Hand-over after the visit to a sheet-metal job shop

The shop runs a 300 kN thick-turret punch press. It needs a lower die holder for the D station (3-1/2 inch), complete and ready to bolt on the lower turret. Other shops have the same station, so we expect to sell about 300 a year. It is a mid-priced tool: price counts, but accuracy comes first.

**What it must fit**
- Dies are 125.4 mm in diameter and 30.2 mm high, with openings up to 90 mm. Slugs must fall through.
- The die's keyway is open at the foot and faces the turret's centre. It takes a 5 mm key that reaches 3 to 5 mm into the die's circle.
- The die's underside sits 66 mm above the turret face. Reground dies are raised on shims of 0.5 or 1 mm.
- Six M8 bolts of the press come up from below through oversize holes, on a 150 mm circle, and clamp with 22 kN each. Seen from above, anticlockwise, they are at 1, 46, 112, 157, 202 and 316 degrees, with the key at 90 and the turret's outer edge at 270. The station is aligned with the press's own tool before they are tightened.
- Neighbouring stations leave room for a 185 mm diameter.

**What it must do**
- Carry 300 kN blows at several hundred hits a minute, and 30 kN of side thrust when notching at 150 kN.
- Hold the die against 1.5 kN of lift during stripping.
- Keep the die's seat parallel to the turret face within 0.03 mm.
- Let one person change dies from the turret's outer edge, with one hand key and at most 200 N on a 150 mm arm. Only 15 mm is free above a seated die.
- Stay at least 2 mm below the top of the die. Sheets that sag 10 mm below that top must not catch on the holder.
- Weigh no more than 8 kg.

It works indoors, in oil mist, scale and stray slugs.

---

## What the station asks for

The heaviest load is the 300 kN blow, straight down. Notching adds 30 kN sideways while 150 kN presses down. Stripping lifts the die with 1.5 kN. The hardest limit is the 15 mm above a seated die, because it decides how the die gets in.

## Getting the die in under 15 mm of headroom

The wall round the die is 25 mm high, so that the die stands 5.2 mm above it.

| Option | Result at the brief's limits |
|---|---|
| Closed ring, set screw in the wall | The die must rise 25 mm to clear the wall; 15 mm is free. A 14 mm wall would let it in, but would end below the die's mid-height. |
| Split collar, one screw at each end of the loose half | The die slides in level. But two screws must come out, uneven tightening skews the jaw, and with the screws in the collar the pull lies above the ledge. |
| Split collar, one central screw below the die | The die slides in level, with one screw to handle. Chosen. |

The front of the collar is therefore a loose jaw. It slides on a ledge that is level with the die seat. With the jaw off, the die slides in over the ledge without being lifted. The fixed collar flares by 6 degrees to a mouth 129 mm wide.

Where there is headroom, the screw need only be slackened and the jaw drawn back on its pins. The screw has 8.5 mm in its thread and the pins have 12.5 mm in their sockets, so the jaw stays on its pins while the screw is engaged.

## One screw that also seats the die

An M8 socket screw pulls a round lug under the middle of the jaw. At 15 N m it gives 15 / (0.2 × 0.008) = 9.4 kN, and at 25 N m 15.6 kN. The fixed rear wall is the datum. The working torque is 25 N m, because 15 N m would not hold the side thrust toward the jaw. A 6 mm hand key preset to 25 N m goes with each holder, for every die change.

The screw's axis is 8 mm below the seat. The clamping face starts 5 mm above the seat, clear of the shims and the die's lower edge. The pull is thus at least 13 mm below the die's reaction, and it tips the jaw: its ends rise and its front goes down.

- **Sole.** The jaw bears only behind a line 56 mm in front of the axis; the sole is relieved by 0.5 mm beyond it. The crown of the clamping face lies 6.7 mm in front of this pivot, so it moves down and takes the die with it. With a full sole the pivot would be at the jaw's outer edge, and the crown would rise.
- **Guide pins.** Two 10 mm pins stop the tipping after 0.03 mm, on the roofs of their sockets. Each holds about 15.6 kN × 13 / 53 / 2 = 1.9 kN at full torque. Sideways they float 0.1 mm each way, so the jaw centres itself on the die.
- **Lug.** It is 16.8 mm thick, and its back is flush with the foot of the jaw's wall. At 13.5 mm, stepped back from that wall, I estimate 900 MPa of local compression at one rear corner of its neck at 25 N m, against a yield of about 1,100 MPa; 25 N m would be its limit. Bending stress falls with the square of the thickness: 900 × (13.5 / 16.8)² = 580 MPa.
- **Gaps.** With a die clamped, 1.5 mm stays open at each end of the jaw, and the lug is at least 2 mm from the floor of its recess. The clamping force goes into the die, not into the collar's ends.

## Carrying the blow and the side thrust

The seat runs from 92 mm, inside its chamfer, to the die's 125.4 mm. That is 5,700 mm², of which the lug's recess takes 56 mm² at the front edge, so 300 kN gives 53 MPa. The joint below has about 6,600 mm² and sees 45 MPa.

Two 8 mm dowels between body and base could take the whole side thrust: 30,000 / (2 × 50.3) = 298 MPa of shear in hardened pins. On the turret the bolt holes are oversize, so friction must hold: (6 × 22 + 150) × 0.12 = 34 kN.

## Why the base is a separate flange

A one-piece holder would save two screws and two dowels. But the six turret threads lie in a rim with only 3.5 mm of steel outside them, and they would go through the quench with the seat. A separate flange stays at its supplied 30 HRC, while the body is hardened to 40 HRC.

The 66 mm of seat height divides into 28 mm of flange and 38 mm of body. Between the flange's 14 mm plate and the body's shoulder, both narrow to 132 mm. The turret threads can then run right through, and the bolt ends have 29 mm of free height.

## Pieces and how they are made

At 300 a year, forging dies or casting patterns don't pay. Heavy tube already has most of the bore.

| Piece | Material | Process, and what it asks of the shape |
|---|---|---|
| Body | 42CrMo4, 40 HRC, blackened | Turned, milled, drilled, hardened, ground. Pocket, seat and ledge are ground in one holding; a 126.4 mm groove lets the wheel run out. Threads are cut before hardening. |
| Jaw | 42CrMo4, 40 HRC, blackened | Two turned as one ring and parted, then milled, drilled, hardened and ground. The bore is ground after hardening, when any springing is over. |
| Base flange | 42CrMo4, 30 HRC, blackened | Turned, drilled, reamed, tapped, milled; both faces ground. |
| Clamp screw, M8 × 20 | class 12.9 | Bought, ISO 4762 |
| Flange screws, 2 × M8 × 30 | class 12.9 | Bought, ISO 4762 |
| Key pin, 5 × 20 | 100Cr6 | Bought, ISO 8734 |
| Guide pins, 2 × 10 × 28 | 100Cr6 | Bought, ISO 8734 |
| Flange dowels, 2 × 8 × 24 | 100Cr6 | Bought, ISO 8734 |
| Hand key, 6 mm, preset to 25 N m | as supplied | Bought, packed loose with the holder; not in the model yet |

The key is a pin, not a milled rib, so that a sheared one can be driven out through its open hole. The black oxide is kept oiled.

## Order of assembly

1. Press the key pin into the rear wall, 5 mm proud of the pocket.
2. Press the dowels into the flange, 10 mm proud. Set the body on them and tighten the two flange screws from below.
3. Press the guide pins into the jaw.
4. Slide the jaw along the ledge and run in the clamp screw.
5. Clamp a master die; check the seat, the run-out and both gaps.

## Check against the brief

| Target | Verdict |
|---|---|
| 125.4 mm die | Met: 125.43 mm pocket |
| Slugs to 90 mm | Met: 91 mm bore |
| 5 mm key, 3 to 5 mm deep | To be tested: 5 mm nominal, at the upper limit, leaves nothing for a pin set high. The setting must come down to 4 mm, and the depth of each pin must be gauged |
| Seat 66 mm above turret | Met: 28 + 38 mm |
| Six M8 bolts on 150 mm | Met: at the given angles |
| Within 185 mm diameter | Met: 165 mm, at the flange |
| 300 kN | Met by calculation for a centred blow: 53 MPa on the seat, against a yield of about 1,100 MPa. Off-centre blows are to be tested. |
| Several hundred hits a minute | To be tested: only preload locks the screw. Fatigue of the lug's neck, when notching pushes toward the jaw, has still to be worked out. |
| 30 kN side thrust | To be tested toward the fixed wall: friction on the turret holds 34 kN, a thin margin in oil mist. To be tested toward the jaw, at the preset key's 25 N m: 18 + 15.6 = 33.6 kN. 15 N m would miss: seat friction holds 18 kN, and the other 12 kN exceeds the 9.4 kN clamp. |
| 1.5 kN lift | To be tested: 2 × 0.12 × 15.6 = 3.7 kN at 25 N m |
| Parallel within 0.03 mm | To be tested: ground faces throughout |
| 15 mm headroom | Met: no lift needed |
| One key, 200 N | Force met: 25 / 0.15 = 167 N. Room to swing the key is to be tested. |
| 2 mm below die top | Met: 5.2 mm |
| Sheet sagging 10 mm | To be tested: it lands on the 25 degree rim, but the 5.2 mm step up to the die remains |
| 8 kg | Met: 0.87 dm³ × 7.85 = 6.8 kg |
| Price | Not costed: the machined pieces must be priced at 300 a year before release |

## Weak spots

- The lug's neck is the most stressed place. At 25 N m I estimate 580 MPa of local compression at one rear corner, against a yield of about 1,100 MPa. This needs an over-torque test.
- The screw and the jaw come off as loose pieces when the die is slid in. A dropped screw could jam the turret, so a retainer that keeps it in the jaw must be added.
- A slug trapped under a die can dent the seat, so the seat is wiped at every change.
- Notching should be set up to push toward the fixed wall.

design.py (build123d, millimetres) builds the pieces and their assembly, and ends with product, the parts list, where each made piece names the folder of its shop programs. Its other words: bodies: what moves as one, the first standing still; joins: how the copies of a body hold; joints: a tree, each at 0 in the pose drawn; stops: copies that meet at the end of a range; followers: pushed along until they touch; order: each copy with the way it comes from, and how far; show: about six seconds of the product at work; stands: false if it is held, hung or bolted down; mounted: what a wall, door or bench holds; comes_out: pulls right out; pushed: stays until it is moved on; part_of: the larger machine; carries: the load of its use; yearly: how many are made in a year; spec: the ratings, loads, sizes and flows of such a product.

FILE: design.py
"""Lower die holder of a thick-turret punch press, D station, with its base flange."""
from math import cos, radians, sin, tan

from build123d import *


MATERIAL = "alloy steel 42CrMo4"

# The ring
OUTER_D = 160
BORE_D = 91  # passes the slug of an 88.9 mm punch, with its die clearance
SPIGOT_D = 132
SPIGOT_H = 15
SEAT_Z = 38
HEIGHT = 63
POCKET_D = 125.43  # thick turret die D, 125.4 x 30.2
LAND_D = 130  # the flat top of the rim ends here
RIM_SLOPE = 25
RIM_R = 3
EDGE = 0.5  # chamfer on turned edges
ROOT_R = 1
RELIEF_D = 126.4  # run-out for the grinding wheel
RELIEF_W = 1.7
SPLIT_Y = -13.5  # end faces of the fixed collar
FLARE = 6  # the collar opens toward its ends, so that a die slides in
GAP = 1.5  # between collar and jaw, with a die clamped

# Threads: ISO metric M8
THREAD_D = 8
PITCH = 1.25
CORE_D = 6.8
CLEAR_D = 9
HEAD_ROOM_D = 14
HEAD_ROOM_H = 8.5
HEAD_D = 13
HEAD_H = 8
KEY_AF = 6

# The clamp
SCREW_Z = 30
SCREW_L = 20
LUG_D = 24
NECK_R = 2  # root radius of the lug
SOLE_Y = -56  # the jaw bears only behind this line, so that the screw tips its middle down, and the die with it
SOLE_RELIEF = 0.5  # the seam in front of it
FOOT_H = 5  # the clamping face begins above the die's lower edge and its shims
FOOT_W = 0.5  # the lug's back is flush with this foot, so that its neck is thick and has no step behind
RECESS_D = 26
MOUTH_R = 4  # the recess is widened at the ledge to pass the lug's neck
RECESS_Y = -60  # its floor stays clear of the lug when the gaps are shut

# Hardened dowel pins, ISO 8734 m6
PRESS = 0.01  # ground holes are this much under size; m6 adds 0.004 to 0.015
REAMED_PRESS = 0.02
SLIP = 0.03  # the body's dowel holes are ground this much over size
PIN_LEAD = 15  # angle of the lead at each end
KEY_D = 5
KEY_L = 20
KEY_LEAD_L = 0.8
KEY_Z = 48
KEY_PROUD = 5
GUIDE_D = 10
GUIDE_L = 28
GUIDE_LEAD_L = 2
GUIDE_X = 69
GUIDE_Z = 47
GUIDE_SEAT_L = 14  # pressed into the jaw, flush with the floor of a counterbore
GUIDE_MOUTH_D = 11  # its floor blunts the lip where the hole leaves the wall
SOCKET_D = 10.5  # sideways the jaw floats 0.1 each way, and centres itself on the die
JAW_LIFT = 0.03  # the sockets lie low: their ground roofs are this far over the pins, and hold the jaw's ends down
SOCKET_DEPTH = 15
DOWEL_D = 8
DOWEL_L = 24
DOWEL_LEAD_L = 1.6
DOWEL_PROUD = 10
DOWEL_DEPTH = 12

# Two screws on one diagonal hold the body on the flange; two dowels on the other fix its axis and its key angle.
MOUNT_CIRCLE_D = 112
MOUNT_ANGLE = 45
MOUNT_SCREW_L = 30
MOUNT_DEPTH = 16
CORE_DEPTH = 20

# The base flange
FLANGE_D = 165
FLANGE_T = 14
FLANGE_H = 28
SHORT_FLAT = (79, 74)  # angle, and distance from the axis
LONG_FLAT = (-90, 67.5)  # under the clamp screw
RIM_CIRCLE_D = 150
RIM_HOLE_COUNT = 3  # on each side of the short flat
RIM_HOLE_START = 33
RIM_HOLE_STEP = 45

OUTER_R, POCKET_R = OUTER_D / 2, POCKET_D / 2
RIM_Z = HEIGHT - (OUTER_D - LAND_D) / 2 * tan(radians(RIM_SLOPE))
JAW_Y = SPLIT_Y - GAP
RELIEVED_Z = SEAT_Z + SOLE_RELIEF
HEAD_Y = -OUTER_R + HEAD_ROOM_H
FLARE_START = (POCKET_R * cos(radians(FLARE)), POCKET_R * sin(radians(FLARE)))
FLARE_END = (FLARE_START[0] + (FLARE_START[1] - SPLIT_Y) * tan(radians(FLARE)), SPLIT_Y)
GUIDE_Y = JAW_Y - GUIDE_SEAT_L
GUIDES = [(x, GUIDE_Z) for x in (-GUIDE_X, GUIDE_X)]
SOCKETS = [(x, z + JAW_LIFT - (SOCKET_D - GUIDE_D) / 2) for x, z in GUIDES]
RIM = [(OUTER_R, RIM_Z), (LAND_D / 2, HEIGHT), (POCKET_R, HEIGHT)]
MOUNT_SCREWS = PolarLocations(MOUNT_CIRCLE_D / 2, 2, MOUNT_ANGLE).locations
DOWELS = PolarLocations(MOUNT_CIRCLE_D / 2, 2, -MOUNT_ANGLE).locations
RIM_HOLE_ANGLES = sorted(SHORT_FLAT[0] + side * (RIM_HOLE_START + k * RIM_HOLE_STEP) for side in (1, -1) for k in range(RIM_HOLE_COUNT))
ON_FLOOR = (Align.CENTER, Align.CENTER, Align.MIN)


def facing_front(y):
    """The upright plane at y, seen from the clamp screw's side."""
    return Plane.XZ.offset(-y)


def corners(sketch, *points):
    """The sketch's vertices at these points."""
    return [sketch.vertices().sort_by_distance(point)[0] for point in points]


def make_body():
    with BuildPart() as body:
        with BuildSketch(Plane.XZ) as section:
            foot = [(BORE_D / 2, SEAT_Z), (BORE_D / 2, 0), (SPIGOT_D / 2, 0)]
            root, shoulder = (SPIGOT_D / 2, SPIGOT_H), (OUTER_R, SPIGOT_H)
            relief = [(POCKET_R, SEAT_Z + RELIEF_W), (RELIEF_D / 2, SEAT_Z + RELIEF_W), (RELIEF_D / 2, SEAT_Z)]
            Polygon(*foot, root, shoulder, *RIM, *relief, align=None)
            chamfer(corners(section, *foot, shoulder, RIM[-1]), EDGE)
            fillet(corners(section, root), ROOT_R)
            fillet(corners(section, RIM[0]), RIM_R)
        revolve(axis=Axis.Z)
        # The front of the collar is cut away down to the seat, which becomes the jaw's ledge.
        with BuildSketch(Plane.XY.offset(SEAT_Z)):
            Polygon((0, FLARE_START[1]), (0, -OUTER_D), (OUTER_D, -OUTER_D), (OUTER_D, SPLIT_Y), FLARE_END, FLARE_START, align=None)
            mirror(about=Plane.YZ)
        extrude(amount=HEIGHT, mode=Mode.SUBTRACT)
        # Recess for the jaw's lug
        with BuildSketch(facing_front(RECESS_Y)):
            with Locations((0, SCREW_Z)):
                Circle(RECESS_D / 2)
            with Locations((0, SEAT_Z)):
                SlotOverall(LUG_D, 2 * MOUTH_R)
        extrude(amount=OUTER_R, mode=Mode.SUBTRACT)
        # The clamp thread runs through into the slug bore
        with BuildSketch(facing_front(0)):
            with Locations((0, SCREW_Z)):
                Circle(THREAD_D / 2)
        extrude(amount=OUTER_R, mode=Mode.SUBTRACT)
        # Sockets for the guide pins; they break through the flared walls.
        with BuildSketch(facing_front(SPLIT_Y)):
            with Locations(*SOCKETS):
                Circle(SOCKET_D / 2)
        extrude(amount=-SOCKET_DEPTH, mode=Mode.SUBTRACT)
        # The key pin's hole is open at the back, to drive a sheared pin out
        with BuildSketch(facing_front(0)):
            with Locations((0, KEY_Z)):
                Circle((KEY_D - PRESS) / 2)
        extrude(amount=-OUTER_D, mode=Mode.SUBTRACT)
        # Tapped holes and dowel holes for the base flange
        with Locations(*MOUNT_SCREWS):
            Cylinder(THREAD_D / 2, MOUNT_DEPTH, align=ON_FLOOR, mode=Mode.SUBTRACT)
            Cylinder(CORE_D / 2, CORE_DEPTH, align=ON_FLOOR, mode=Mode.SUBTRACT)
        with Locations(*DOWELS):
            Cylinder((DOWEL_D + SLIP) / 2, DOWEL_DEPTH, align=ON_FLOOR, mode=Mode.SUBTRACT)
    return body.part


def make_jaw():
    with BuildPart() as jaw:
        with BuildSketch(Plane.XZ) as section:
            foot = [(POCKET_R, SEAT_Z + FOOT_H), (POCKET_R + FOOT_W, RELIEVED_Z), (POCKET_R + FOOT_W, 0)]
            Polygon((OUTER_R, 0), *RIM, *foot, align=None)
            chamfer(corners(section, RIM[-1]), EDGE)
            fillet(corners(section, RIM[0]), RIM_R)
        revolve(axis=Axis.Z)
        split(bisect_by=facing_front(JAW_Y))
        # The skirt is cut away: behind to the two flat soles, in front a little higher and round the lug.
        with BuildSketch(facing_front(SOLE_Y)):
            Rectangle(2 * OUTER_D, SEAT_Z, align=(Align.CENTER, Align.MIN))
        extrude(amount=-OUTER_R, mode=Mode.SUBTRACT)
        with BuildSketch(facing_front(SOLE_Y)) as front:
            Rectangle(2 * OUTER_D, RELIEVED_Z, align=(Align.CENTER, Align.MIN))
            with Locations((0, SCREW_Z)):
                Circle(LUG_D / 2, mode=Mode.SUBTRACT)
            fillet(corners(front, (-LUG_D / 4, RELIEVED_Z), (LUG_D / 4, RELIEVED_Z)), NECK_R)
        extrude(amount=OUTER_R, mode=Mode.SUBTRACT)
        with Locations(facing_front(-OUTER_R)):
            with Locations((0, SCREW_Z)):
                CounterBoreHole(CLEAR_D / 2, HEAD_ROOM_D / 2, HEAD_ROOM_H)
            with Locations(*GUIDES):
                CounterBoreHole((GUIDE_D - PRESS) / 2, GUIDE_MOUTH_D / 2, OUTER_R + GUIDE_Y)
    return jaw.part


def make_base_flange():
    with BuildPart() as flange:
        with BuildSketch(Plane.XZ) as section:
            plate = [(BORE_D / 2, 0), (FLANGE_D / 2, 0), (FLANGE_D / 2, FLANGE_T)]
            root, boss = (SPIGOT_D / 2, FLANGE_T), [(SPIGOT_D / 2, FLANGE_H), (BORE_D / 2, FLANGE_H)]
            Polygon(*plate, root, *boss, align=None)
            chamfer(corners(section, *plate, *boss), EDGE)
            fillet(corners(section, root), ROOT_R)
        revolve(axis=Axis.Z)
        for angle, distance in (SHORT_FLAT, LONG_FLAT):
            with Locations(Rot(Z=angle) * Pos(distance, 0)):
                Box(FLANGE_D, FLANGE_D, FLANGE_H, align=(Align.MIN, Align.CENTER, Align.MIN), mode=Mode.SUBTRACT)
        # The heads of the flange screws are sunk in the underside
        with Locations(*MOUNT_SCREWS):
            Hole(CLEAR_D / 2)
            Cylinder(HEAD_ROOM_D / 2, HEAD_ROOM_H, align=ON_FLOOR, mode=Mode.SUBTRACT)
        with Locations(*DOWELS):
            Hole((DOWEL_D - REAMED_PRESS) / 2)
        # Tapped M8: the press's six bolts come from below, through oversize holes in its turret, and are tightened
        # with the aligning tool in the pocket
        with Locations(*[Rot(Z=angle) * Pos(RIM_CIRCLE_D / 2, 0) for angle in RIM_HOLE_ANGLES]):
            Hole(THREAD_D / 2)
    return flange.part


def cap_screw(length):
    """ISO 4762 M8, class 12.9"""
    with BuildPart() as screw:
        Cylinder(HEAD_D / 2, HEAD_H, align=ON_FLOOR)
        Cylinder(THREAD_D / 2, length, align=(Align.CENTER, Align.CENTER, Align.MAX))
        ends = screw.edges().filter_by(GeomType.CIRCLE).sort_by(Axis.Z)
        chamfer([ends[0], ends[-1]], PITCH / 2)
        with BuildSketch(Plane.XY.offset(HEAD_H)):
            RegularPolygon(KEY_AF / 2, 6, major_radius=False)
        extrude(amount=-HEAD_H / 2, mode=Mode.SUBTRACT)
    return screw.part


def make_clamp_screw():
    return cap_screw(SCREW_L)


def make_flange_screw():
    return cap_screw(MOUNT_SCREW_L)


def dowel(diameter, length, lead):
    r, tip = diameter / 2, diameter / 2 - lead * tan(radians(PIN_LEAD))
    with BuildPart() as pin:
        with BuildSketch(Plane.XZ):
            Polygon((0, 0), (tip, 0), (r, lead), (r, length - lead), (tip, length), (0, length), align=None)
        revolve(axis=Axis.Z)
    return pin.part


def make_key_pin():
    return dowel(KEY_D, KEY_L, KEY_LEAD_L)


def make_guide_pin():
    return dowel(GUIDE_D, GUIDE_L, GUIDE_LEAD_L)


def make_flange_dowel():
    return dowel(DOWEL_D, DOWEL_L, DOWEL_LEAD_L)


if __name__ == "__main__":
    guide_pin, flange_screw, flange_dowel = make_guide_pin(), make_flange_screw(), make_flange_dowel()
    on_flange = Pos(Z=FLANGE_H)  # the holder stands on its flange as it goes into the press
    assembly = Compound(children=[
        on_flange * make_body(),  # Body-1
        on_flange * Location((0, POCKET_R - KEY_PROUD, KEY_Z), (-90, 0, 0)) * make_key_pin(),  # Key pin-1
        on_flange * make_jaw(),  # Jaw-1
        *[on_flange * Location((x, GUIDE_Y, z), (-90, 0, 0)) * guide_pin for x, z in GUIDES],  # Guide pin
        on_flange * Location((0, HEAD_Y, SCREW_Z), (90, 0, 0)) * make_clamp_screw(),  # Clamp screw-1
        Location() * make_base_flange(),  # Base flange-1
        *[place * on_flange * Pos(Z=DOWEL_PROUD - DOWEL_L) * flange_dowel for place in DOWELS],  # Flange dowel
        *[place * Location((0, 0, HEAD_ROOM_H), (180, 0, 0)) * flange_screw for place in MOUNT_SCREWS],  # Flange screw
    ])

STEEL = {"material": MATERIAL, "finish": "blackened steel"}
PIN_STEEL = "bearing steel 100Cr6"
ENGAGED = HEAD_Y + SCREW_L - RECESS_Y  # the clamp screw in its thread
DRAW = 45  # with the screw out, the hand draws the jaw with its pins out of the sockets and slides it off the ledge
PUNCH_N = 300000
THRUST_N = 30000  # sideways, in notching with half the punch
CLAMP_NM = 25
CLAMP_N = 15000  # on the die, at 25 N m
TURNS = 360 / PITCH  # degrees of the screw for each millimetre

product = {
    "name": "Thick turret die holder, D station",
    "yearly": 300,
    "part_of": "turret punch press",
    "pieces": {
        "Body": {"folder": "body", **STEEL},
        "Jaw": {"folder": "jaw", **STEEL},
        "Base flange": {"folder": "base_flange", **STEEL},
        "Clamp screw": {"bought": f"ISO4762 M{THREAD_D}x{SCREW_L}", "finish": "blackened steel"},
        "Flange screw": {"bought": f"ISO4762 M{THREAD_D}x{MOUNT_SCREW_L}", "finish": "blackened steel"},
        "Key pin": {"bought": f"ISO 8734 hardened dowel pin {KEY_D} x {KEY_L}", "material": PIN_STEEL, "finish": "blackened steel"},
        "Guide pin": {"bought": f"ISO 8734 hardened dowel pin {GUIDE_D} x {GUIDE_L}", "material": PIN_STEEL, "finish": "steel"},
        "Flange dowel": {"bought": f"ISO 8734 hardened dowel pin {DOWEL_D} x {DOWEL_L}", "material": PIN_STEEL, "finish": "steel"},
    },
    "bodies": {"frame": ["Base flange-1", "Body-1", "Key pin-1"], "jaw": ["Jaw-1", "Guide pin-1", "Guide pin-2"], "screw": ["Clamp screw-1"]},
    "joins": [["Key pin-1", "Body-1", "press"], ["Guide pin-1", "Jaw-1", "press"], ["Guide pin-2", "Jaw-1", "press"],
              ["Flange dowel-1", "Base flange-1", "press"], ["Flange dowel-2", "Base flange-1", "press"]],
    "joints": [
        {"name": "screw", "type": "screw", "on": "frame", "moves": "screw", "at": [0, HEAD_Y, FLANGE_H + SCREW_Z], "axis": [0, 1, 0],
         "pitch": PITCH, "range": [-ENGAGED * TURNS, GAP * TURNS], "comes_out": True},
        {"name": "jaw", "type": "slide", "on": "frame", "moves": "jaw", "at": [0, JAW_Y, FLANGE_H + GUIDE_Z], "axis": [0, 1, 0],
         "range": [-DRAW, GAP], "comes_out": True},
    ],
    # The screw's head pushes the jaw shut; a hand draws it open. It stays on its pins as long as the screw is in its thread.
    "followers": [{"joint": "jaw", "between": ["Jaw-1", "Clamp screw-1"], "pushed": True}],
    # This stop is met only in an empty holder; a die stops the jaw at 0, with both gaps open.
    "stops": [{"joint": "jaw", "at": GAP, "between": ["Jaw-1", "Body-1"]}],
    "order": [
        {"put": ["Body-1"]},
        {"put": ["Key pin-1"], "from": [0, 1, 0], "travel": 30},
        {"group": "flange", "steps": [{"put": ["Base flange-1"]}, {"put": ["Flange dowel-1", "Flange dowel-2"], "from": [0, 0, 1], "travel": 25}]},
        {"put": ["@flange"], "from": [0, 0, -1], "travel": 25},
        {"put": ["Flange screw-1", "Flange screw-2"], "from": [0, 0, -1], "travel": 45},
        {"group": "jaw", "steps": [{"put": ["Jaw-1"]}, {"put": ["Guide pin-1", "Guide pin-2"], "from": [0, 1, 0], "travel": 25}]},
        {"put": ["@jaw"], "from": [0, -1, 0], "travel": 90},
        {"put": ["Clamp screw-1"], "from": [0, -1, 0], "travel": 35},
    ],
    "stands": False,
    "mounted": ["Base flange-1"],
    "carries": [{"on": ["Body-1"], "newtons": PUNCH_N}],
    "spec": {
        "size": [None, None, FLANGE_H + HEIGHT],
        "mates": [["Body-1", "turret die D holder"], ["Base flange-1", f"PCD {RIM_CIRCLE_D}"], ["Base flange-1", f"M{THREAD_D}"]],
        # The travel is that of an empty holder; the force arises on a die, at 0
        "work": [{"drive": "screw", "by": "hand", "out": "jaw", "travel": GAP, "newtons": CLAMP_N}],
        "loads": [{"on": "Body-1", "newtons": PUNCH_N, "way": [0, 0, -1], "at": [0, (BORE_D + POCKET_D) / 4, FLANGE_H + SEAT_Z]},
                  {"on": "Body-1", "newtons": THRUST_N, "way": [0, 1, 0], "at": [0, POCKET_R, FLANGE_H + (KEY_Z + HEIGHT) / 2]},
                  {"joint": "screw", "newton_metres": CLAMP_NM}],
    },
    "show": [
        {"move": {"screw": -8 * TURNS}, "seconds": 2},
        {"move": {"jaw": -8}, "seconds": 1},
        {"move": {"screw": 0}, "seconds": 3},
    ],
}
